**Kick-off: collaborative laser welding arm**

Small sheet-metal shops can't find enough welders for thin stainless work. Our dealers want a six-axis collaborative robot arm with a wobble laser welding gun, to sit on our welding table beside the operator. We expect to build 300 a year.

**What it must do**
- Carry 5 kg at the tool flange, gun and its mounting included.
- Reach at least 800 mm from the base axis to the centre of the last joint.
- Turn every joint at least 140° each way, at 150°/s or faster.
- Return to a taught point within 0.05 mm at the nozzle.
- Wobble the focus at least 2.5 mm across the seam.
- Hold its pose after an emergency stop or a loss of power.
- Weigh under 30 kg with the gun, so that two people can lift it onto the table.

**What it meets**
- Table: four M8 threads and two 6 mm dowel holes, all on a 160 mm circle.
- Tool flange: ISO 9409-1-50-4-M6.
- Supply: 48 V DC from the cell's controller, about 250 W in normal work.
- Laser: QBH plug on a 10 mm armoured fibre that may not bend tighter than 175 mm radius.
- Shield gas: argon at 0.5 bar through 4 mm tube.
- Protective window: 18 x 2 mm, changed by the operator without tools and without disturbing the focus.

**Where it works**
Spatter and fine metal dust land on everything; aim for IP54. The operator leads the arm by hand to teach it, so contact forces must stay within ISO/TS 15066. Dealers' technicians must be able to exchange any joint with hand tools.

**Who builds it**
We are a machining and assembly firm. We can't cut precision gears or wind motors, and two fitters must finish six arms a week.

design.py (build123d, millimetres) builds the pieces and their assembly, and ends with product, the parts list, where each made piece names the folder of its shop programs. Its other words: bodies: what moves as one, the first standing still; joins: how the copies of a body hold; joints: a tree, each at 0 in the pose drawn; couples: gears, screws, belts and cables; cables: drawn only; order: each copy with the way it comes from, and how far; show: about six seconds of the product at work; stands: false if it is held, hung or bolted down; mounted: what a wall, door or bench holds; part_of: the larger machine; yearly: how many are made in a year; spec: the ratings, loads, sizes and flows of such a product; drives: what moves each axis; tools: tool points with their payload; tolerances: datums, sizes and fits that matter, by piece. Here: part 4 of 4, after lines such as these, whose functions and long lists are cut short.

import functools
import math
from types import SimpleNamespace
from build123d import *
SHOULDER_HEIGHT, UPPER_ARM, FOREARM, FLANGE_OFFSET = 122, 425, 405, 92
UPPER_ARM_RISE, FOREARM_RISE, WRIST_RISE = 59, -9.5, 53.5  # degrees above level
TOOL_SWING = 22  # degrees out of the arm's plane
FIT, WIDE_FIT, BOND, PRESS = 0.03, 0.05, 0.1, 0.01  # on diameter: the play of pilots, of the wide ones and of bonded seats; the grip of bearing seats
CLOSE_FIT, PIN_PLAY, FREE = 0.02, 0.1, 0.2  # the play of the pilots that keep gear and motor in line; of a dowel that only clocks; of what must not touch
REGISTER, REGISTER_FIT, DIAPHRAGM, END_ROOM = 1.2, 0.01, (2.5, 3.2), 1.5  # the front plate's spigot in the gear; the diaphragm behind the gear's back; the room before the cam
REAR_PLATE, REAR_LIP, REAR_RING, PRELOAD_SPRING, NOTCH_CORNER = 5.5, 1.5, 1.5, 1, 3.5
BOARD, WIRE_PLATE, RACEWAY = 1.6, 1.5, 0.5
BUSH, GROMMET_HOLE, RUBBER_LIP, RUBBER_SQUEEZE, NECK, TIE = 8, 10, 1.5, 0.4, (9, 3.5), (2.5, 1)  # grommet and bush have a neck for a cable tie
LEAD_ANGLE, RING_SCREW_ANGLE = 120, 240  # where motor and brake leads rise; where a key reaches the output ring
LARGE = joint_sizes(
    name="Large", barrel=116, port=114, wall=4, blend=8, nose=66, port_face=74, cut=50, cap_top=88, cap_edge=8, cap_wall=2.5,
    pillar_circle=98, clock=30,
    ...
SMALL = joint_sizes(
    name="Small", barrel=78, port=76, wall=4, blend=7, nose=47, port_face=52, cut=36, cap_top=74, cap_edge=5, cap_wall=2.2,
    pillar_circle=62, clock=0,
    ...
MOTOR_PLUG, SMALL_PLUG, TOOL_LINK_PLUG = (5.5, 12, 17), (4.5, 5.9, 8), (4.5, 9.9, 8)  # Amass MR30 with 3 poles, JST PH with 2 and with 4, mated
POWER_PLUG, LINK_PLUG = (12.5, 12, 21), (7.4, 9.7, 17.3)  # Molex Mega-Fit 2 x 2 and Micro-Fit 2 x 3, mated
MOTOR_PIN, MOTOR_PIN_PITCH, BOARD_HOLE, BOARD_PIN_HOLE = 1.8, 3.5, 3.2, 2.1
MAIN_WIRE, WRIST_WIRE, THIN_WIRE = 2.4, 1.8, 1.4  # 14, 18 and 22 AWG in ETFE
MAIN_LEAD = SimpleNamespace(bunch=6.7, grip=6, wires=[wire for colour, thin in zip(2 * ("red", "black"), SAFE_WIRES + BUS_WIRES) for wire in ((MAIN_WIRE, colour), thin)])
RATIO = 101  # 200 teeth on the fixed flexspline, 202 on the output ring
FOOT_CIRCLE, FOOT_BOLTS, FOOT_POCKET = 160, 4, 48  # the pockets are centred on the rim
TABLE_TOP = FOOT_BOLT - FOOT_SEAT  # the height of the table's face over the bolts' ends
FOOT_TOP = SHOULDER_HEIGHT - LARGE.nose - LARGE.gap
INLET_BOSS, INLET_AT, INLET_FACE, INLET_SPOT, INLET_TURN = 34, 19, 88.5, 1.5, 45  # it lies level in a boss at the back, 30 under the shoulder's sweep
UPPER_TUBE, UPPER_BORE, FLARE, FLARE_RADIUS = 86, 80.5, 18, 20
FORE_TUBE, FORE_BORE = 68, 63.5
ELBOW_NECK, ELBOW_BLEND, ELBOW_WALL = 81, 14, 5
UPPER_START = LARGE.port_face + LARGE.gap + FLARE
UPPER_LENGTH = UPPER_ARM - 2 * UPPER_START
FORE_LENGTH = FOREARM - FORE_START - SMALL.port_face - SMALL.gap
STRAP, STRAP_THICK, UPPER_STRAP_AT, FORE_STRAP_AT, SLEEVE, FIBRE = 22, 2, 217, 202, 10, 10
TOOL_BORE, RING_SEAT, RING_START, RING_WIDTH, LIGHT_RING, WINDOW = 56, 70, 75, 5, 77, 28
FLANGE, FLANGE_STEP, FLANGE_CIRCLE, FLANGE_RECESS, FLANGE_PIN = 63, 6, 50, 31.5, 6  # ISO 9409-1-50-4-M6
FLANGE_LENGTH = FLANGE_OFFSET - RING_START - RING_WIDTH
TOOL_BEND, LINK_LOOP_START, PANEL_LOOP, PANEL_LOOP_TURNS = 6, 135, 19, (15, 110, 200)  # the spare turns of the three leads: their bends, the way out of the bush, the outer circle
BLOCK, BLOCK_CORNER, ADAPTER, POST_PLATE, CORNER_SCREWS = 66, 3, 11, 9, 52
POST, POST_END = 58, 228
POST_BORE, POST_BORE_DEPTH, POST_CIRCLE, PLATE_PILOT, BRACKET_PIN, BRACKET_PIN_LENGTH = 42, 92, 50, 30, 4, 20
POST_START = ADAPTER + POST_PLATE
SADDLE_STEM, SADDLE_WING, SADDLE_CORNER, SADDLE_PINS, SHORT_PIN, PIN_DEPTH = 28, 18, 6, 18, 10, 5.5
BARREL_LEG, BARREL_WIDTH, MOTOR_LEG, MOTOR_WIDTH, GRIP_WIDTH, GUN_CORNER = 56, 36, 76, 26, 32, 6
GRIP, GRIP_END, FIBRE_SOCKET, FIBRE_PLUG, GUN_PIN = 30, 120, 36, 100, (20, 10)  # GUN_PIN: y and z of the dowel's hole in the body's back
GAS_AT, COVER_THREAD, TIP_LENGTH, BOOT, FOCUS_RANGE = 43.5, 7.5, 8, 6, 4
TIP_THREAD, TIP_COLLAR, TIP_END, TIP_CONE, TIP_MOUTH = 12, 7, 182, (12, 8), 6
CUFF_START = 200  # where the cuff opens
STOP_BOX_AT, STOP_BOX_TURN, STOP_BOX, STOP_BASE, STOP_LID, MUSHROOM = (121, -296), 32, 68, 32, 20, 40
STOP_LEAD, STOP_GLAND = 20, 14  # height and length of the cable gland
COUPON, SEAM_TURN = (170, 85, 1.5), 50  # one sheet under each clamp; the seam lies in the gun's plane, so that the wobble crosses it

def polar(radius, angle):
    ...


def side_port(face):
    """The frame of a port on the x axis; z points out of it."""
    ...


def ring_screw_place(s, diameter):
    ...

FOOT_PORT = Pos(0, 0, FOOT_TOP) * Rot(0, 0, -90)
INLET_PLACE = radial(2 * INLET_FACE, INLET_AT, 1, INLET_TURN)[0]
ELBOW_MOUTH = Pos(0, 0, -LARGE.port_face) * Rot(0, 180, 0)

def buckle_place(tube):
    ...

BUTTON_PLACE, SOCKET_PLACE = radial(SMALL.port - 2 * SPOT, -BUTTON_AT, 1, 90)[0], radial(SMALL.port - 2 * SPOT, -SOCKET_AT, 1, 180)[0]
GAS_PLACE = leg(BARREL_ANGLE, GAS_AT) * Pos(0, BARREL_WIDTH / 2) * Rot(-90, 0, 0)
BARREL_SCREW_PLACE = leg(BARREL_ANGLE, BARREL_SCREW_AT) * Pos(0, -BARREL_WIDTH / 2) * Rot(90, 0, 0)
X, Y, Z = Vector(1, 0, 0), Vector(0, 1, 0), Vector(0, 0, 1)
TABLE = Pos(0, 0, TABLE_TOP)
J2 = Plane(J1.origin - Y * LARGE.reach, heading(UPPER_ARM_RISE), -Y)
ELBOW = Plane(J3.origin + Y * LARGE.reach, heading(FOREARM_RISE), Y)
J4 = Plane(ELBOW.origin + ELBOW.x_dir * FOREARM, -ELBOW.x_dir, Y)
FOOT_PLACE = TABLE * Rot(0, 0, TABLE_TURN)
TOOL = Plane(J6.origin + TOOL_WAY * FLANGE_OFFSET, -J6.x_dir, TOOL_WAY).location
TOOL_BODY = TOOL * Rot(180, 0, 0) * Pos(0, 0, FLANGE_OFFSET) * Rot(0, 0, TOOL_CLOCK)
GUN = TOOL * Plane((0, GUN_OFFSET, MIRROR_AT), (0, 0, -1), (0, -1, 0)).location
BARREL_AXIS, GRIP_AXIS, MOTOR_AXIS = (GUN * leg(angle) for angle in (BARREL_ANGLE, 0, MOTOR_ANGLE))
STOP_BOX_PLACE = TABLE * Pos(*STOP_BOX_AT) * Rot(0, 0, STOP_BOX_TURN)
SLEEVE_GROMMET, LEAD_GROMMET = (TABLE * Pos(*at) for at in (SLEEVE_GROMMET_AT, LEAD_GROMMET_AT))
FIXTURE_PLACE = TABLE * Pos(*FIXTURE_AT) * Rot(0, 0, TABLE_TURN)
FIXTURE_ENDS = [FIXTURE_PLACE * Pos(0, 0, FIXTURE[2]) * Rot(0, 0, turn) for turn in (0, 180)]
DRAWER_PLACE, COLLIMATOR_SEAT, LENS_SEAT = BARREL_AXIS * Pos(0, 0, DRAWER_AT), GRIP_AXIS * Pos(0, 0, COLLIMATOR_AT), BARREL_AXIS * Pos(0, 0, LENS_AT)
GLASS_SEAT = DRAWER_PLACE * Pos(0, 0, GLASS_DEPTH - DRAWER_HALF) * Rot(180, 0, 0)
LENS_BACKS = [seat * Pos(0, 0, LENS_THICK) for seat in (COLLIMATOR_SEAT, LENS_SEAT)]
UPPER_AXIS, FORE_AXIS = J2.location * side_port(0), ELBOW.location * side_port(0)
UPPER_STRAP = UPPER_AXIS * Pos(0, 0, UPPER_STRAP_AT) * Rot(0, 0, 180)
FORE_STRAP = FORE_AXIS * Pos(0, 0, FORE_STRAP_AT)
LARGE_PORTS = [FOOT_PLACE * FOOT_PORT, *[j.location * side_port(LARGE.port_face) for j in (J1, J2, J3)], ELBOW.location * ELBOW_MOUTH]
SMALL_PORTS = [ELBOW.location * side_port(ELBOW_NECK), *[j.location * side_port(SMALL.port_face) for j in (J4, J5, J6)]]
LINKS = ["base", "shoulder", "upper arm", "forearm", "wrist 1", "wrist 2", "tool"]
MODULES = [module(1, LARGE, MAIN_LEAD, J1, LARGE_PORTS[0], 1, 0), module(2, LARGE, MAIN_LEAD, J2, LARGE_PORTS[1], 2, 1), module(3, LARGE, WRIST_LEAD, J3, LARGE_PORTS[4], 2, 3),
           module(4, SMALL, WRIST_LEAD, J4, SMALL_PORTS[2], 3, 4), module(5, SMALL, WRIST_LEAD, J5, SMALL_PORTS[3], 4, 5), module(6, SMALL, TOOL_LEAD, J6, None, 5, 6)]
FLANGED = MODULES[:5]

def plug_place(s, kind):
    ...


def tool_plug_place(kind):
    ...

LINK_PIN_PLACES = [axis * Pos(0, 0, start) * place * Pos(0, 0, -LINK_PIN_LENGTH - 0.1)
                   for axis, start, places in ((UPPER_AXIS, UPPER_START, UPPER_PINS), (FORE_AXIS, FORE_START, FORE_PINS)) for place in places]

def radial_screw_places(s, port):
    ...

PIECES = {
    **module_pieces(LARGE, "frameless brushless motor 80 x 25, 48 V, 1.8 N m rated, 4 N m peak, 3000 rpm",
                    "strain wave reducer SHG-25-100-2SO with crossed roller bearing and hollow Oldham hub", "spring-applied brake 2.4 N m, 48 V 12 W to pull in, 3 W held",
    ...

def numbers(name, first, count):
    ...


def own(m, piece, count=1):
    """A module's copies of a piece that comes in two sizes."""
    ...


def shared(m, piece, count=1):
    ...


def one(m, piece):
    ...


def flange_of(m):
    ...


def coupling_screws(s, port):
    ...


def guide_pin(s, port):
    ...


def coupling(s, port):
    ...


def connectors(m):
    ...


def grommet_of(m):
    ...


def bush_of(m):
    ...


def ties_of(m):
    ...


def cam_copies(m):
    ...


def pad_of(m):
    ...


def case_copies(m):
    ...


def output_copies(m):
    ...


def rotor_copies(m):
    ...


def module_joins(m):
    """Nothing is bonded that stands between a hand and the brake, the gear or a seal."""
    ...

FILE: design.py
SPIGOTS = [*[(guide_pin(LARGE, port), flange_of(MODULES[k])) for k, port in enumerate((0, 1, 4))], *[(guide_pin(SMALL, port), flange_of(MODULES[port + 1])) for port in (2, 3)],
           *[(guide_pin(LARGE, k + 1), f"Tube flare-{k}") for k in (1, 2)], *[(guide_pin(SMALL, k - 1), f"Tube ring-{k}") for k in (1, 2)]]
TOOL_PLUG_COPIES = ["Tool link connector-1", "Button connector-1", "Socket connector-1"]
FIXTURE_COPIES = ["Fixture plate-1", *numbers("Fixture bolt", 1, 4), "Fixture knob-1", *numbers("Toggle clamp", 1, 2), *numbers("Toggle handle", 1, 2)]
COUPON_COPIES = numbers("Weld coupon", 1, 2)
TOOL_COUNTS = {"Flange screw, thread lock": 4, "Tool board pillar": 3, "Tool board screw": 3, "Adapter screw": 4, "Corner screw": 4, "Post screw": 4, "Plate pin": 2,
               "Plate screw": 7, "Saddle screw": 2, "Saddle pin": 3, "Clamp screw": 2, "Cover screw": 2, "Lens O-ring": 2, "Retaining ring": 2, "Drawer seal": 2}
TOOL_PIECES = list(PIECES)[list(PIECES).index("Light ring"):list(PIECES).index("Stop box")]
BODIES = {
    "base": ["Foot-1", *numbers("Foot bolt", 1, FOOT_BOLTS), *numbers("Foot pin", 1, 2), "Supply socket-1", *coupling(LARGE, 0)],
    "shoulder": coupling(LARGE, 1),
    "upper arm": [*numbers("Tube flare", 1, 2), "Upper tube-1", *numbers("Link pin", 1, 2), "Upper strap-1", "Strap buckle-1", *coupling(LARGE, 2), *coupling(LARGE, 3)],
    "forearm": ["Elbow-1", *numbers("Tube ring", 1, 2), "Forearm tube-1", *numbers("Link pin", 3, 2), "Forearm strap-1", "Strap buckle-2",
                *coupling(LARGE, 4), *coupling(SMALL, 0), *coupling(SMALL, 1)],
    "wrist 1": coupling(SMALL, 2),
    "wrist 2": coupling(SMALL, 3),
    "tool": [copy for piece in TOOL_PIECES for copy in numbers(piece, 1, TOOL_COUNTS.get(piece, 1))]}
for m in MODULES:
    BODIES[m.link] += case_copies(m)
    BODIES[m.output_link] += output_copies(m)
    BODIES[f"{m.name} rotor"] = rotor_copies(m)

JOINS = [*[join for m in MODULES for join in module_joins(m)],
         *[[f"Tube flare-{k}", "Upper tube-1", "glue"] for k in (1, 2)], *[[f"Tube ring-{k}", "Forearm tube-1", "glue"] for k in (1, 2)],
         *[[f"Link pin-{k + 1}", plug, "press"] for k, plug in enumerate(numbers("Tube flare", 1, 2) + numbers("Tube ring", 1, 2))], *[[*pair, "press"] for pair in SPIGOTS],
         ["Upper strap-1", "Upper tube-1", "tie"], ["Forearm strap-1", "Forearm tube-1", "tie"],
         *[[plug, "Tool board-1", "solder"] for plug in TOOL_PLUG_COPIES],
         ["Flange pin-1", "Adapter plate-1", "press"], *[[pin, "Post-1", "press"] for pin in numbers("Plate pin", 1, 2)],
         ["Tool pin-1", "Tool body-1", "press"], ["Bracket pin-1", "Post plate-1", "press"], *[[pin, "Gun saddle-1", "press"] for pin in numbers("Saddle pin", 1, 3)],
         *[[seal, "Window drawer-1", "press"] for seal in ("Window seal-1", *numbers("Drawer seal", 1, 2))],
         ["Grip-1", "Gun body-1", "glue"],  # thread lock, so that a knock on the nozzle doesn't unscrew the body
         ["Tube clip-1", "Gun body-1", "glue"],
         *[[sheet, "Fixture plate-1", "rests"] for sheet in COUPON_COPIES]]


# ================================================================ joints and drives
def point(frame, x=0, y=0, z=0):
    return [round(v, 3) for v in (frame * Pos(x, y, z)).position]


def way(frame, x=0, y=0, z=1):
    return [round(v, 6) for v in ((frame * Pos(x, y, z)).position - frame.position).normalized()]


# Each axis turns so far either side of its middle; the second number is where that middle lies from this pose.
# At J6's middle the fibre lies opposite the wrist, so it never crosses J5's housing; at the two ends it passes that in a bend of R240.
TRAVEL = [(175, 0), (175, UPPER_ARM_RISE - 90), (160, FOREARM_RISE - UPPER_ARM_RISE), (175, FOREARM_RISE - WRIST_RISE), (175, TOOL_SWING - 90), (175, 90)]
JOINTS = [{"name": m.name, "type": "hinge", "on": LINKS[m.number - 1], "moves": LINKS[m.number], "at": point(m.case, z=-m.s.nose), "axis": way(m.case),
           "range": [middle - half, middle + half]} for m, (half, middle) in zip(MODULES, TRAVEL)]
JOINTS += [{"name": f"{m.name} motor", "type": "hinge", "on": m.link, "moves": f"{m.name} rotor", "at": point(m.case), "axis": way(m.case)} for m in MODULES]
COUPLES = [{"follows": f"{m.name} motor", "drive": m.name, "ratio": RATIO if m.output_link == LINKS[m.number] else -RATIO,
            "between": [one(m, "wave generator"), one(m, "circular spline")], "unit": True} for m in MODULES]
# J1 to J3 give 1.8 N m x 101 x 0.72 = 131 lastingly; their gear bears a mean of 140 and peaks of 204. J4 to J6 are rated as their gear is at 2000 rpm.
# The peak is set by the driver's current limit. Besides these ranges, the controller keeps link from link: the last cap would meet the forearm.
DRIVES = [{"joint": m.name, "by": [one(m, "stator"), one(m, "rotor")], "rated": 130 if m.s is LARGE else 10, "peak": 190 if m.s is LARGE else 28, "speed": 180, "brake": True}
          for m in MODULES]


# ================================================================ cables
def stop(link, frame, at, direction):
    return [link, point(frame, *at), way(frame, *direction)]


def backward(stops):
    return [[link, at, [-v for v in direction]] for link, at, direction in reversed(stops)]


def arch(m, start, end):
    """Up from start, over, and down to end."""
    top = max(start[2], end[2])
    a, b = Vector(*start[:2], top), Vector(*end[:2], top)
    run, half = (b - a).normalized(), (b - a).length / 2
    over = [a + (Z + run) * m.s.bend, b + (Z - run) * m.s.bend] if half > m.s.bend + 1 else [a + (Z + run) * half]
    return [stop(m.link, m.inside, start, Z), *[stop(m.link, m.inside, at, run) for at in over], stop(m.link, m.inside, end, -Z)]


def plug_top(s, kind, d):
    """Where a wire of that size ends: the main wires have a plug of their own."""
    kind, plug = (f"{kind}_power", POWER_PLUG) if d == MAIN_WIRE else (kind, LINK_PLUG)
    return *polar(*s.plugs[kind]), s.board + BOARD + plug[2]


def over_the_plate(m, d):
    """From the grommet to the board."""
    plug = plug_top(m.s, "tube", d)
    return arch(m, (0, 0, max(m.s.upper_neck, plug[2])), plug)


def out_of_the_bush(m):
    return [stop(m.output_link, m.case, (0, 0, z), -Z) for z in (BUSH - m.s.nose - m.s.floor, m.s.lower_neck)]


def up_from_the_port(m, d):
    """From the side port, up beside the motor, to the board."""
    s, plug = m.s, plug_top(m.s, "port", d)
    gap = (s.board_d / 2 + s.harness_notch[1]) / 2 + 0.5
    return [stop(m.link, m.inside, (gap, 0, s.plate_top), Z), *arch(m, (gap, 0, plug[2]), plug)]


def in_line(link, frame, heights, direction=Z):
    return [stop(link, frame, (0, 0, z), direction) for z in heights]


def into_tool_plug(kind, height):
    place = tool_plug_place(kind)
    return [stop("tool", place, (0, -TOOL_BEND, height + TOOL_BEND), Y), stop("tool", place, (0, 0, height), -Z)]


def spare_link_lead():
    """From the last bush round to its plug, long enough to be plugged while the tool flange is off."""
    frame = TOOL_BODY * Rot(0, 0, LINK_LOOP_START) * Pos(TOOL_BEND, 0, SMALL.lower_neck - TOOL_BEND)
    return [stop("tool", frame, (0, 0, 0), X), stop("tool", frame, (0, 2 * TOOL_BEND, TOOL_BEND / 2), -X), *into_tool_plug("link", TOOL_LINK_PLUG[2])]


def spare_panel_lead(kind, place, depth, lane):
    """From the back of the button or the socket the long way round to its plug, so that the tool flange comes off with its board."""
    frame = TOOL_BODY * Plane((0, 0, place.position.Z), way(place), Z).location
    loop = [stop("tool", frame * Rot(0, 0, turn), (PANEL_LOOP, 0, 0), Y) for turn in PANEL_LOOP_TURNS]
    return beside([stop("tool", TOOL_BODY * place, (0, 0, -depth), -Z), *loop, *into_tool_plug(kind, SMALL_PLUG[2])], Vector(way(frame, *Y)) * lane)


def beyond(m, d):
    """The way of a module's lead from its bush to its far plug."""
    if m.number == 1:
        return [stop("base", FOOT_PLACE * Rot(0, 0, INLET_TURN), (28, 0, INLET_AT - 3), X), stop("base", FOOT_PLACE * INLET_PLACE, (0, 0, -18), Z)]
    if m.number == 6:
        return spare_link_lead()
    forearm = in_line("forearm", FORE_AXIS, (ELBOW_NECK - 20, FOREARM - SMALL.port_face)) * (m.number == 3)
    return forearm + up_from_the_port(MODULES[0 if m.number == 2 else m.number], d)


def beside(stops, aside):
    """A way that starts so far aside of another, and keeps its side through the bends."""
    moved, before = [], Vector(stops[0][2])
    for link, at, direction in stops:
        ahead = Vector(direction)
        aside, before = aside - (before + ahead) * (aside.dot(ahead) / (1 + before.dot(ahead))), ahead
        moved.append([link, [round(v, 3) for v in Vector(at) + aside], direction])
    return moved


def laid_up(lead, frame, one_way, other_way):
    """A lead's wires, bunched round the frame's z; from there each runs both ways to its plugs."""
    wires = []
    for k, (d, colour) in enumerate(lead.wires):
        aside = Vector(way(frame, *polar(1, 360 * k / len(lead.wires)), 0)) * (lead.bunch - d) / 2
        wires.append(cable(d, colour, backward(beside(one_way(d), aside)) + beside(other_way(d), aside)))
    return wires


def module_lead(m):
    return laid_up(m.lead, m.inside, lambda d: over_the_plate(m, d), lambda d: out_of_the_bush(m) + beyond(m, d))


def upper_arm_lead():
    return laid_up(MAIN_LEAD, UPPER_AXIS, lambda d: in_line("upper arm", UPPER_AXIS, [UPPER_START], -Z) + up_from_the_port(MODULES[1], d),
                   lambda d: in_line("upper arm", UPPER_AXIS, [UPPER_ARM - UPPER_START]) + up_from_the_port(MODULES[2], d))


def motor_lead(m, k):
    s = m.s
    lane, gap, top = (k + 0.7) * s.lead, s.notch[1] + 2.5, s.board + BOARD + MOTOR_PLUG[2]
    frame = m.inside * Rot(0, 0, LEAD_ANGLE)
    rise = [stop(m.link, frame, (s.lead_circle / 2, lane, s.stator_top), Z), stop(m.link, frame, (s.lead_circle / 2 + 0.3, lane, s.plate_top), Z),
            stop(m.link, frame, (gap, lane, s.board - 2), Z)]
    foot = Vector(gap, lane).rotate(Axis.Z, LEAD_ANGLE)
    plug = (plug_place(s, "motor") * Pos(0, -k * MOTOR_PIN_PITCH)).position
    return rise + arch(m, (foot.X, foot.Y, top), (plug.X, plug.Y, top))


def brake_lead(m):
    s = m.s
    lane, gap, top = -s.notch[0] / 2 + 2, s.notch[1] + 2.5, s.board + BOARD + SMALL_PLUG[2]
    frame, foot = m.inside * Rot(0, 0, LEAD_ANGLE), Vector(gap, lane).rotate(Axis.Z, LEAD_ANGLE)
    start = math.sqrt((s.brake[0] / 2) ** 2 - lane ** 2)
    return [stop(m.link, frame, (start, lane, s.brake_top - 4), X), stop(m.link, frame, (gap, lane, s.board - 2), Z),
            *arch(m, (foot.X, foot.Y, top), (*polar(*s.plugs["brake"]), top))]


def cable(d, colour, through):
    return {"d": d, "finish": f"{colour} rubber", "through": through}


FORE_BUNDLE, UPPER_SLEEVE = (FORE_TUBE + SLEEVE + FIBRE) / 2 + 0.5, (UPPER_TUBE + SLEEVE) / 2 + 0.5
CUFF_END = stop("tool", TOOL, (52, 125, -48), (-0.6, 0.35, -0.7))
CUFF_WAY = [stop("tool", GUN, (CUFF_START, 25, -6), X), stop("tool", TOOL, (28, 67, 66), (0.2, 0.05, -0.95)), stop("tool", TOOL, (48, 74, 22), (0.7, 0.3, -0.6)),
            stop("tool", TOOL, (72, 95, -6), (0, 0.75, -0.65)), CUFF_END]
SLEEVE_WAY = [
    CUFF_END, stop("forearm", J4.location, (-45, 5, 70), (0.7, -0.1, 0.7)), stop("forearm", J4.location, (25, 0, 90), (1, 0, -0.1)),
    *[stop("forearm", FORE_STRAP, (FORE_BUNDLE, FIBRE / 2, z), -Z) for z in (30, -30)], stop("forearm", ELBOW.location, (0, 20, 85), (-0.85, 0.5, 0)),
    stop("upper arm", UPPER_STRAP, (150, 0, 105), (-1, 0, -0.5)), *[stop("upper arm", UPPER_STRAP, (UPPER_SLEEVE, 0, z), -Z) for z in (12, -12)],
    stop("base", TABLE, (-74, 20, 190), (0, 0.85, -0.5)), stop("base", TABLE, (-102, 120, 70), (-0.3, 0.55, -0.8)),
    stop("base", SLEEVE_GROMMET, (0, -7, 0), (-0.2, 0.3, -1))]
FIBRE_WAY = [
    stop("tool", GRIP_AXIS, (0, 0, GRIP_END + FIBRE_SOCKET + FIBRE_PLUG), Z), stop("wrist 1", J4.location, (-3, -53, 16), (0.81, 0.29, 0.51)),
    stop("forearm", FORE_STRAP, (FORE_BUNDLE, -SLEEVE / 2, 0), (-0.14, 0.24, -0.96)), stop("forearm", ELBOW.location, (1, -31, 86), (-0.88, -0.3, 0.37)),
    stop("upper arm", J2.location, (228, -71, -298), (-0.95, -0.02, -0.3)), stop("base", TABLE, (-36, 200, 153), (-0.29, 0.07, -0.95)),
    stop("base", SLEEVE_GROMMET, (0, 5, 0), (-0.58, -0.34, -0.74))]

# Motor rail (red, black): 48 V, fused at 25 A in the controller under the table, whose planner holds the drives' sum to 1.1 kW. It comes through the supply socket
# and runs on from board to board, to J3 on two wires and two Mega-Fit contacts a pole: 12.5 A each at the fuse's current, of the 17 A that they bear.
# The wrist's motor rail leaves J3's board behind a 7 A fuse, by its Micro-Fit plug, and ends at J6.
# Safe rail (orange): 48 V, fused at 2 A, through the controller's safety relay and the Micro-Fit plugs. It alone feeds the brakes, each board's 12 V for the gate drivers,
# 5 V for the encoders and 3.3 V for the chips, and the tool board: 1.7 A at most.
# Bus (white, blue): one CAN pair on the same plugs.
# Each module gets its lead on the bench, tied into the grommet and the tube's bush with the joint at its middle; the far plug is put on its contacts after threading.
# At the coupling that plug goes through the next port and the notches to the next board; J2 and J3 are joined by a loose lead.
# Each motor: three leads to its board's bridge (large 12 A lasting, 17.5 A peak; small 2.7 A and 4.2 A).
# Each brake: one pair to its board's low-side switch, pulsed to half after the pull-in; the coil bears the full 48 V. The pair is drawn as one wire
# The motor's encoder ring is read by a chip under the board, the output's by one on top. The tool board makes 24 V, 0.3 A for the tool socket, lights the ring and reads the teach button.
# The stop button opens the laser's interlock and has the drives brake the arm. After 0.3 s its two channels open the motor rail's contactor and the safety relay:
# brakes and gate drivers lose their supply, whatever the firmware does. A chopper on the arm's side of the contactor takes what the motors feed back.
# Shield gas and the wobble motor's lead (15 V from the laser source) run outside in one sleeve; the armoured fibre runs beside it in bends of R175 and more.
CABLES = [
    *[wire for m in MODULES for wire in module_lead(m)],
    *upper_arm_lead(),
    *[cable(m.s.lead, colour, motor_lead(m, k)) for m in MODULES for k, colour in ((-1, "blue"), (0, "green"), (1, "yellow"))],
    *[cable(1.4, "black", brake_lead(m)) for m in MODULES],
    *[cable(1.2, colour, spare_panel_lead(kind, place, depth, lane))
      for kind, place, depth in (("button", BUTTON_PLACE, 13), ("socket", SOCKET_PLACE, 12)) for lane, colour in ((-1, "red"), (1, "black"))],
    cable(22, "black", CUFF_WAY),
    cable(SLEEVE, "black", SLEEVE_WAY),
    cable(FIBRE, "black", FIBRE_WAY),
    cable(4, "black", [stop("tool", GUN * GAS_PLACE, (-16, 0, 4.8), -X), stop("tool", GUN, (-31, -6, -34), (0.6, 0.8, 0)),  # round the drawer's way out
                       stop("tool", GUN, (-5, 1, -30), (0.9, -0.35, 0.2)), stop("tool", GUN, (24, -16, -22), (0.8, -0.5, 0.4)),
                       stop("tool", GUN, (46, -GRIP_WIDTH / 2 - 6, -8), X), stop("tool", GUN, (60, -GRIP_WIDTH / 2 - 6, -8), X), stop("tool", GUN, (98, -8, -33), (1, 0.2, 0)),
                       stop("tool", GUN, (150, 7, -26), (1, 0.3, 0.25)), stop("tool", GUN, (CUFF_START + 5, 22, -9), X)]),
    cable(3, "black", [stop("tool", MOTOR_AXIS, (0, 0, MOTOR_LEG + BOOT), Z), stop("tool", GUN, (80, 43, -12), (0.1, -0.2, -1)), stop("tool", GUN, (90, 10, -32), (0.8, -0.6, 0)),
                       stop("tool", GUN, (150, 15, -24), (1, 0.25, 0.25)), stop("tool", GUN, (CUFF_START + 5, 28, -5), X)]),
    cable(12, "black", [stop("base", FOOT_PLACE * INLET_PLACE, (0, 0, 50), Z), stop("base", TABLE, (125, 170, 9), (1, 0, -0.1)), stop("base", TABLE, (200, 143, 6), (0.75, -0.65, 0)),
                        stop("base", TABLE, (260, 88, 32), (0.72, -0.68, 0.05)), stop("base", LEAD_GROMMET, (-3, 5, -TABLE_TOP), -Z)]),
    cable(7, "black", [stop("base", STOP_BOX_PLACE, (-STOP_BOX / 2 - STOP_GLAND, 0, STOP_LEAD), -X), stop("base", TABLE, (5, -265, 12), (-0.6, 0.8, -0.1)), stop("base", TABLE, (5, -170, 3.5), (0.6, 0.8, 0)),
                       stop("base", TABLE, (130, -130, 3.5), X), stop("base", TABLE, (265, -45, 3.5), (0.4, 0.9, 0)), stop("base", TABLE, (287, 28, 22), Y),
                       stop("base", LEAD_GROMMET, (1, -6, -TABLE_TOP), -Z)])]


# ================================================================ order of assembly
def put(copies, frame, travel, direction=Z):
    return {"put": [copies] if isinstance(copies, str) else copies, "from": way(frame, *direction), "travel": travel}


def put_round_corner(copy, frame, *moves):
    return {"put": [copy], "path": [[move.length * v for v in way(frame, *move)] for move in moves]}


def first(copy):
    return {"put": [copy]}


def group(name, *steps):
    return {"group": name, "steps": list(steps)}


def stretched_on(copy):
    return {"put": [copy], "in_place": "opened"}  # rubber rings are stretched over their seats


def module_steps(m):
    """A module is built and tried on the bench: motor, gear and then its cam go in at the nose; brake, encoders and board under the cap."""
    s, name, far = m.s, m.name, 2 * m.s.barrel

    def from_cap(copies):
        return put(copies, m.case, far)

    def from_nose(copies):
        return put(copies, m.case, far, -Z)

    inner, outer, pillars = own(m, "bearing inner ring", 2), own(m, "bearing outer ring", 2), shared(m, "Upper pillar", 6)
    guide = [put(pin, m.output, 20, -X) for pin, spigot in SPIGOTS if spigot == flange_of(m)]
    return group(
        name,
        group(f"{name} front plate", first(one(m, "front plate")), from_cap(one(m, "shaft seal")), from_nose([inner[0], outer[0]]), from_nose(one(m, "lock ring"))),
        group(f"{name} shaft", first(one(m, "motor shaft")), from_cap(one(m, "rotor")), from_cap([inner[1], outer[1]]), from_nose(f"@{name} front plate")),
        group(f"{name} flange", first(flange_of(m)), from_cap(shared(m, "Output pin")), *guide, from_cap(one(m, "inner seal")), from_cap(one(m, "wire tube")),
              stretched_on(one(m, "O-ring")), *[from_cap("Ring cushion-1")] * (m not in FLANGED), from_cap(one(m, "slide ring"))),
        group(f"{name} encoder", first(one(m, "encoder hub")), from_cap([one(m, "tube bearing inner ring"), one(m, "tube bearing outer ring")]), from_cap(one(m, "motor encoder ring"))),
        group(f"{name} carrier", first(one(m, "driver carrier")), from_cap(shared(m, "Board pin", 2) + pad_of(m))),
        group(f"{name} board", first(one(m, "driver board")), from_cap(connectors(m))),
        group(f"{name} wire plate", first(one(m, "wire plate")), put(grommet_of(m), m.case, 10)),
        first(one(m, "housing")), from_nose(one(m, "stator")), from_cap(one(m, "rear plate")), from_cap(shared(m, "Rear plate screw, thread lock", 3)), from_nose(one(m, "wave washer")),
        from_nose(f"@{name} shaft"), from_nose([one(m, "flexspline"), one(m, "circular spline")]), from_nose(own(m, "gear screw, thread lock", s.gear_screws)),
        from_nose(cam_copies(m)), from_nose(one(m, "shaft nut")),
        from_nose(one(m, "output seal")), from_nose(f"@{name} flange"), from_nose(own(m, "output screw, thread lock", s.output_screws)),
        from_cap([one(m, "brake"), one(m, "brake disc")]), from_cap(own(m, "brake screw, thread lock", 3)),
        from_cap(f"@{name} encoder"), put(shared(m, "Encoder set screw, thread lock"), m.case, 8, X), from_cap(f"@{name} carrier"), from_cap(own(m, "carrier screw, thread lock", 3)),
        from_cap(f"@{name} board"), from_cap(one(m, "output encoder ring")), put(shared(m, "Ring set screw, thread lock"), m.inside * ring_screw_place(s, 0), 8),
        from_cap(pillars[:3]), from_cap(f"@{name} wire plate"), from_cap(pillars[3:]), put(bush_of(m), m.case, 20, -Z), {"put": ties_of(m), "in_place": "tied"})


def screwed_on(s, port):
    ports = LARGE_PORTS if s is LARGE else SMALL_PORTS
    screws = [put(screw, place, 20) for screw, place in zip(coupling_screws(s, port), radial_screw_places(s, ports[port]))]
    return [*screws, stretched_on(f"{s.name} seal band-{port + 1}")]


def closed(m):
    return [put(one(m, "cap gasket"), m.case, 80), put(one(m, "cap"), m.case, 80), put(shared(m, "Cap screw", 3), m.case, 30)]


def all_of(piece):
    return numbers(piece, 1, TOOL_COUNTS[piece])

def link_steps(name, tube, axis, plug, first_pin, spigots):
    """Each end is bonded in, and turned until its dowel goes home."""
    pins = [put(f"Link pin-{k + 1}", LINK_PIN_PLACES[k], 20) for k in (first_pin, first_pin + 1)]
    guides = [put(pin, port, 20, -X) for (pin, _), port in spigots]
    return group(name, first(tube), put(f"{plug}-1", axis, 40, -Z), put(f"{plug}-2", axis, 40), *pins, *guides)


def retained(optic, k, travel):
    """Lens, O-ring and retaining ring."""
    return [put(copy, LENS_BACKS[k - 1], travel) for copy in (optic, f"Lens O-ring-{k}", f"Retaining ring-{k}")]


ORDER = [
    *[module_steps(m) for m in MODULES],
    link_steps("upper tube", "Upper tube-1", UPPER_AXIS, "Tube flare", 0, zip(SPIGOTS[5:7], LARGE_PORTS[2:4])),
    link_steps("forearm tube", "Forearm tube-1", FORE_AXIS, "Tube ring", 2, zip(SPIGOTS[7:], SMALL_PORTS[:2])),
    # Joined on the bench, where a straight driver reaches every coupling screw
    group("upper arm", first("@J2"), put("@upper tube", LARGE_PORTS[2], 40), *screwed_on(LARGE, 2)),
    group("shoulder", first("@J1"), put("@upper arm", LARGE_PORTS[1], 40), *screwed_on(LARGE, 1)),
    group("tool board", first("Tool board-1"), put(TOOL_PLUG_COPIES, TOOL, 20, -Z)),
    group("tool flange", first("Tool flange-1"), put(all_of("Tool board pillar"), TOOL, 20, -Z), put("@tool board", TOOL, 20, -Z), put(all_of("Tool board screw"), TOOL, 20, -Z)),
    group("adapter", first("Adapter plate-1"), put("Flange pin-1", TOOL, 20, -Z)),
    group("post", first("Post-1"), put("Post plate-1", TOOL, 20, -Z), put("Bracket pin-1", TOOL, 30, -Z), put(all_of("Post screw"), TOOL, 30, -Z), put(all_of("Plate pin"), TOOL, 30, -Y)),
    group("saddle", first("Gun saddle-1"), put(all_of("Saddle pin")[:2], TOOL, 20, -Y), put("Saddle pin-3", TOOL, 20)),
    group("nozzle", first("Nozzle tube-1"), put("Nozzle nut-1", BARREL_AXIS, 30, -Z)),
    group("drawer", first("Window drawer-1"), put("Protective window-1", GLASS_SEAT, 20), put("Window seal-1", GLASS_SEAT, 20),
          put("Drawer seal-1", DRAWER_PLACE, 10, -Z), put("Drawer seal-2", DRAWER_PLACE, 10)),
    group("gun", first("Gun body-1"), put("Wobble motor-1", MOTOR_AXIS, 100), put("Wobble set screw, thread lock-1", GUN, 20, -Z), put("Motor cover-1", MOTOR_AXIS, 20),
          put(all_of("Cover screw"), MOTOR_AXIS, 20), put("Grip-1", GRIP_AXIS, 70), *retained("Collimator lens-1", 1, 70), put(["Fibre socket-1", "Fibre plug-1"], GRIP_AXIS, 30),
          *retained("Focus lens-1", 2, 50), put("@drawer", GUN, 40, -Z), put("Drawer screw-1", GUN, 20, -Z), *[put(copy, BARREL_AXIS, 50) for copy in ("Lens barrel-1", "@nozzle", "Copper tip-1")],
          put("Barrel screw-1", GUN * BARREL_SCREW_PLACE, 20), put("Gas fitting-1", GUN * GAS_PLACE, 20), put("Tube clip-1", GUN, 20, -Y)),
    first("Foot-1"), put(numbers("Foot pin", 1, 2), TABLE, 50), put("Supply socket-1", FOOT_PLACE * INLET_PLACE, 30), put(numbers("Foot bolt", 1, FOOT_BOLTS), TABLE, 50),
    put("@shoulder", LARGE_PORTS[0], 40), *screwed_on(LARGE, 0), put("@J3", LARGE_PORTS[3], 40, -Z), *screwed_on(LARGE, 3),
    put("Elbow-1", LARGE_PORTS[4], 40, -Z), *screwed_on(LARGE, 4), put("@forearm tube", SMALL_PORTS[0], 40), *screwed_on(SMALL, 0),
    *[step for k in (1, 2, 3) for step in (put(f"@J{k + 3}", SMALL_PORTS[k], 30, -Z), *screwed_on(SMALL, k))],
    put("Teach button-1", TOOL_BODY * BUTTON_PLACE, 30), put("Tool socket-1", TOOL_BODY * SOCKET_PLACE, 30), put("Tool pin-1", TOOL, 20), put("Light ring-1", TOOL, 20),
    put("@tool flange", TOOL, 40), put(all_of("Flange screw, thread lock"), TOOL, 30),
    *[step for m in MODULES for step in closed(m)],
    put("@adapter", TOOL, 20), put(all_of("Adapter screw"), TOOL, 30), put("@post", TOOL, 20), put(all_of("Corner screw"), TOOL, POST_END),
    put("Ribbed plate-1", TOOL, 30, -Y), put(all_of("Plate screw")[:4], TOOL, 30, -Y), put("End block-1", TOOL, 30, Y), put(all_of("Plate screw")[4:], TOOL, 30, -Y),
    put("@saddle", TOOL, 40, Y), put(all_of("Saddle screw"), TOOL, 50, Y),
    put_round_corner("@gun", TOOL, SHORT_PIN * Z, 50 * Y),
    put("Gun clamp-1", TOOL, 40, Y), put("Lead guard-1", TOOL, 20, Y), put(all_of("Clamp screw"), TOOL, 40, Y),
    {"put": ["Upper strap-1", "Forearm strap-1"], "in_place": "wound"}, put("Strap buckle-1", UPPER_STRAP * buckle_place(0), 20), put("Strap buckle-2", FORE_STRAP * buckle_place(0), 20),
    put(["Stop box-1", "Stop box lid-1", "Stop button-1"], TABLE, 100), put(numbers("Table grommet", 1, 2), TABLE, 20),
    put(FIXTURE_COPIES, FIXTURE_PLACE, 25), *[put_round_corner(sheet, end * Rot(0, 0, SEAM_TURN), -30 * X, 40 * Z) for sheet, end in zip(COUPON_COPIES, FIXTURE_ENDS)]]


# ================================================================ at work
def move(angles, seconds, **more):
    return {"move": {m.name: angle for m, angle in zip(MODULES, angles)}, "seconds": seconds, **more}


ABOVE_START, ABOVE_END = (0.5, 7.9, -9.6, -23.9, -32.2, 53.2), (-8.6, -1.1, 2.1, -33.6, -36.1, 68)
SEAM = [(0.48, 9.23, -5.25, -18.31, -32.22, 53.23), (-1.68, 6.74, -1.68, -19.87, -33.3, 56.49), (-3.91, 4.44, 1.44, -21.99, -34.32, 60.03),
        (-6.21, 2.3, 4.13, -24.64, -35.25, 63.86), (-8.57, 0.33, 6.4, -27.83, -36.09, 67.98)]
SHOW = [move((0, -2, -4, -12, -16, 27), 0.4), move(ABOVE_START, 0.4), move(SEAM[0], 0.3), {"light": True, "seconds": 0.1}, *[move(taught, 0.45, steady=True) for taught in SEAM[1:]],
        {"light": False, "seconds": 0.1}, move(ABOVE_END, 0.3), move((30, -25, 15, -15, -10, 146), 1), move((-15, -25, 20, 15, 20, -30), 1.5), move((0,) * 6, 0.7)]


def round_face(diameter, z, size, position=None):
    return {"at": [0, diameter / 2, z], "size": size, **({"position": position} if position else {})}


def flat_face(diameter, z, place, angle=90):
    return {"at": point(Rot(0, 0, angle), diameter / 2, 0, z), "place": place}


def socket_face(s, port):
    """With its spigot it gives 0.03 to 0.10 of play."""
    return {"at": point(port, 0, s.socket / 2, -1), "size": "H7"}


def spigot_face(s, shoulder, position=None):
    return round_face(s.socket - WIDE_FIT, shoulder - 1, "js7", position)


def held_to(seat, register, *features):
    """seat: diameter and height of a point on the face where the piece seats; register: the round face that centres it."""
    return {"general": "ISO 2768-mK", "datums": [[0, seat[0] / 2, seat[1]], register["at"]], "features": [register, *features]}


def gear_side_tolerances(s, *features):
    return held_to((s.spline + 2, -s.nose), round_face(s.spline - FIT, s.pilot - s.nose - 0.6, "js7"), round_face(s.inner_seal[1], s.pocket + 1, "H8", 0.03),
                   round_face(s.tube_seat, s.pocket - 1, "H8"), *features)


def module_tolerances(s):
    """Through both bearings, their plates and the housing, the shaft lies at most 0.10 off the gear's axis at the cam, which floats 0.15.
    Six heights set the air gap of the motor's encoder: 0.4, within 0.18 at worst. Four set the room of the wave washer."""
    front, rear, journal = s.front_bearing + s.bearing[2] / 2, s.rear_bearing + s.bearing[2] / 2, s.bearing[0] + PRESS
    return {
        f"{s.name} housing": held_to((s.stator[0] + 4, s.seat), round_face(s.gear, s.gear_back, "H7"), round_face(s.stator[0], s.stator_top - 5, "H7", 0.03),
                                     round_face(s.plate_pilot, s.deck - 1, "H7", 0.03), socket_face(s, side_port(s.port_face)), flat_face(s.plate_pilot + 4, s.deck, 0.03)),
        f"{s.name} front plate": held_to((s.register + 2, s.seat), round_face(s.register - REGISTER_FIT, s.gear_back - REGISTER / 2, "h6"),
                                         round_face(s.bearing[1] - PRESS, front, "JS6", 0.025), round_face(s.seal[1], s.seal_start + 1, "H8"), flat_face(s.bearing[1] - 1.5, s.front_shoulder, 0.03)),
        f"{s.name} motor shaft": held_to((journal + 1, s.front_shoulder), round_face(journal, front, "js5"), round_face(journal, rear, "js5", 0.01),
                                         round_face(s.hub_seat - FIT, s.cam_end, "js6", 0.01), round_face(s.inner_seal[0], s.nut_start - 1, "h8", 0.02),
                                         flat_face(s.shaft_bore + 1.5, s.shaft_end, 0.03), flat_face(journal + 1, s.rear_bearing, 0.03)),
        f"{s.name} rear plate": held_to((s.plate_pilot + 4, s.deck), round_face(s.plate_pilot - CLOSE_FIT, s.deck - 1, "h6"), round_face(s.bearing[1] + CLOSE_FIT, rear, "JS6", 0.02),
                                        flat_face(s.board_d - 2, s.plate_top, 0.03), flat_face(s.bearing[1] - 2, s.plate_top - REAR_LIP, 0.03)),
        f"{s.name} encoder hub": held_to((s.hub_seat - 0.8, s.shaft_end), round_face(s.hub_seat, s.shaft_end - 1, "H7"),
                                         round_face(s.tube_bearing[1] - PRESS, s.encoder_top - 2, "JS6", 0.03), flat_face(s.encoder[0] - 2, s.encoder_top, 0.03)),
        f"{s.name} driver carrier": {"general": "ISO 2768-mK", "datums": [[-s.board_d / 2 + 1, 0, s.plate_top]], "features": [flat_face(s.board_d - 2, s.board, 0.03, 180)]},
        f"{s.name} output flange": gear_side_tolerances(s, spigot_face(s, -s.nose - s.gap, 0.03))}


TOLERANCES = {
    **module_tolerances(LARGE),
    **module_tolerances(SMALL),
    "Foot": held_to((LARGE.socket + 4, FOOT_TOP), socket_face(LARGE, FOOT_PORT)),
    "Elbow": held_to((LARGE.socket + 4, -LARGE.port_face), socket_face(LARGE, ELBOW_MOUTH), socket_face(SMALL, side_port(ELBOW_NECK))),
    "Tube flare": held_to((LARGE.socket + 4, 0), spigot_face(LARGE, 0), round_face(UPPER_BORE - BOND, LARGE.gap + FLARE + 2, "js8")),
    "Tube ring": held_to((SMALL.socket + 4, 0), spigot_face(SMALL, 0), round_face(FORE_BORE - BOND, SMALL.gap + 2, "js8")),
    "Upper tube": held_to((UPPER_TUBE - 2, 0), *[round_face(UPPER_BORE, z, "H8") for z in (2, UPPER_LENGTH - 2)]),
    "Forearm tube": held_to((FORE_TUBE - 2, 0), *[round_face(FORE_BORE, z, "H8") for z in (2, FORE_LENGTH - 2)]),
    "Tool body": gear_side_tolerances(SMALL, round_face(TOOL_BORE, 1 - RING_START - RING_WIDTH, "H7", 0.05)),
    "Tool flange": held_to((FLANGE - 4, 0), round_face(FLANGE_RECESS, -2, "H7"), round_face(FLANGE, -2, "h8"), round_face(TOOL_BORE - WIDE_FIT, -FLANGE_LENGTH - 1, "js7", 0.05),
                           {"at": [FLANGE_CIRCLE / 2, 0, -2], "d": FLANGE_PIN, "size": "H7", "position": 0.05}),
    "Adapter plate": held_to((FLANGE - 4, 0), round_face(FLANGE_RECESS - FIT, -1, "js7"), round_face(PLATE_PILOT - FIT, ADAPTER + 1, "js7")),
    "Post plate": held_to((POST - 3, POST_PLATE), round_face(POST_BORE - FIT, POST_PLATE + 1, "js7"), round_face(PLATE_PILOT, 2, "H7")),
    "Post": held_to((POST - 3, POST_START), round_face(POST_BORE, POST_START + 2, "H7"))}


product = {
    "name": "Collaborative laser welding robot arm",
    "yearly": 300,
    "pieces": PIECES,
    "bodies": BODIES,
    "joins": JOINS,
    "joints": JOINTS,
    "couples": COUPLES,
    "drives": DRIVES,
    "tools": [{"on": "Tool flange-1", "at": point(TOOL), "payload_kg": 5}],
    "cables": CABLES,
    "order": ORDER,
    "show": SHOW,
    "stands": False,
    "part_of": "laser welding cell",
    # The stop box isn't fastened: it only stands on the table
    "mounted": ["Foot-1", *numbers("Foot bolt", 1, FOOT_BOLTS), *numbers("Foot pin", 1, 2), *numbers("Table grommet", 1, 2), "Stop box-1", "Fixture plate-1"],
    "tolerances": TOLERANCES,
    "spec": {"grams": 22000 + 2500, "volts": 48, "watts": 250, "mates": [["Foot-1", f"PCD {FOOT_CIRCLE}"], ["Tool flange-1", f"PCD {FLANGE_CIRCLE}"]],
             "flows": [{"of": "argon", "bar": 0.5, "in": point(GUN * GAS_PLACE, -14, 0, 4.8), "out": point(BARREL_AXIS, z=TIP_END - 2), "bore": 2}]}}
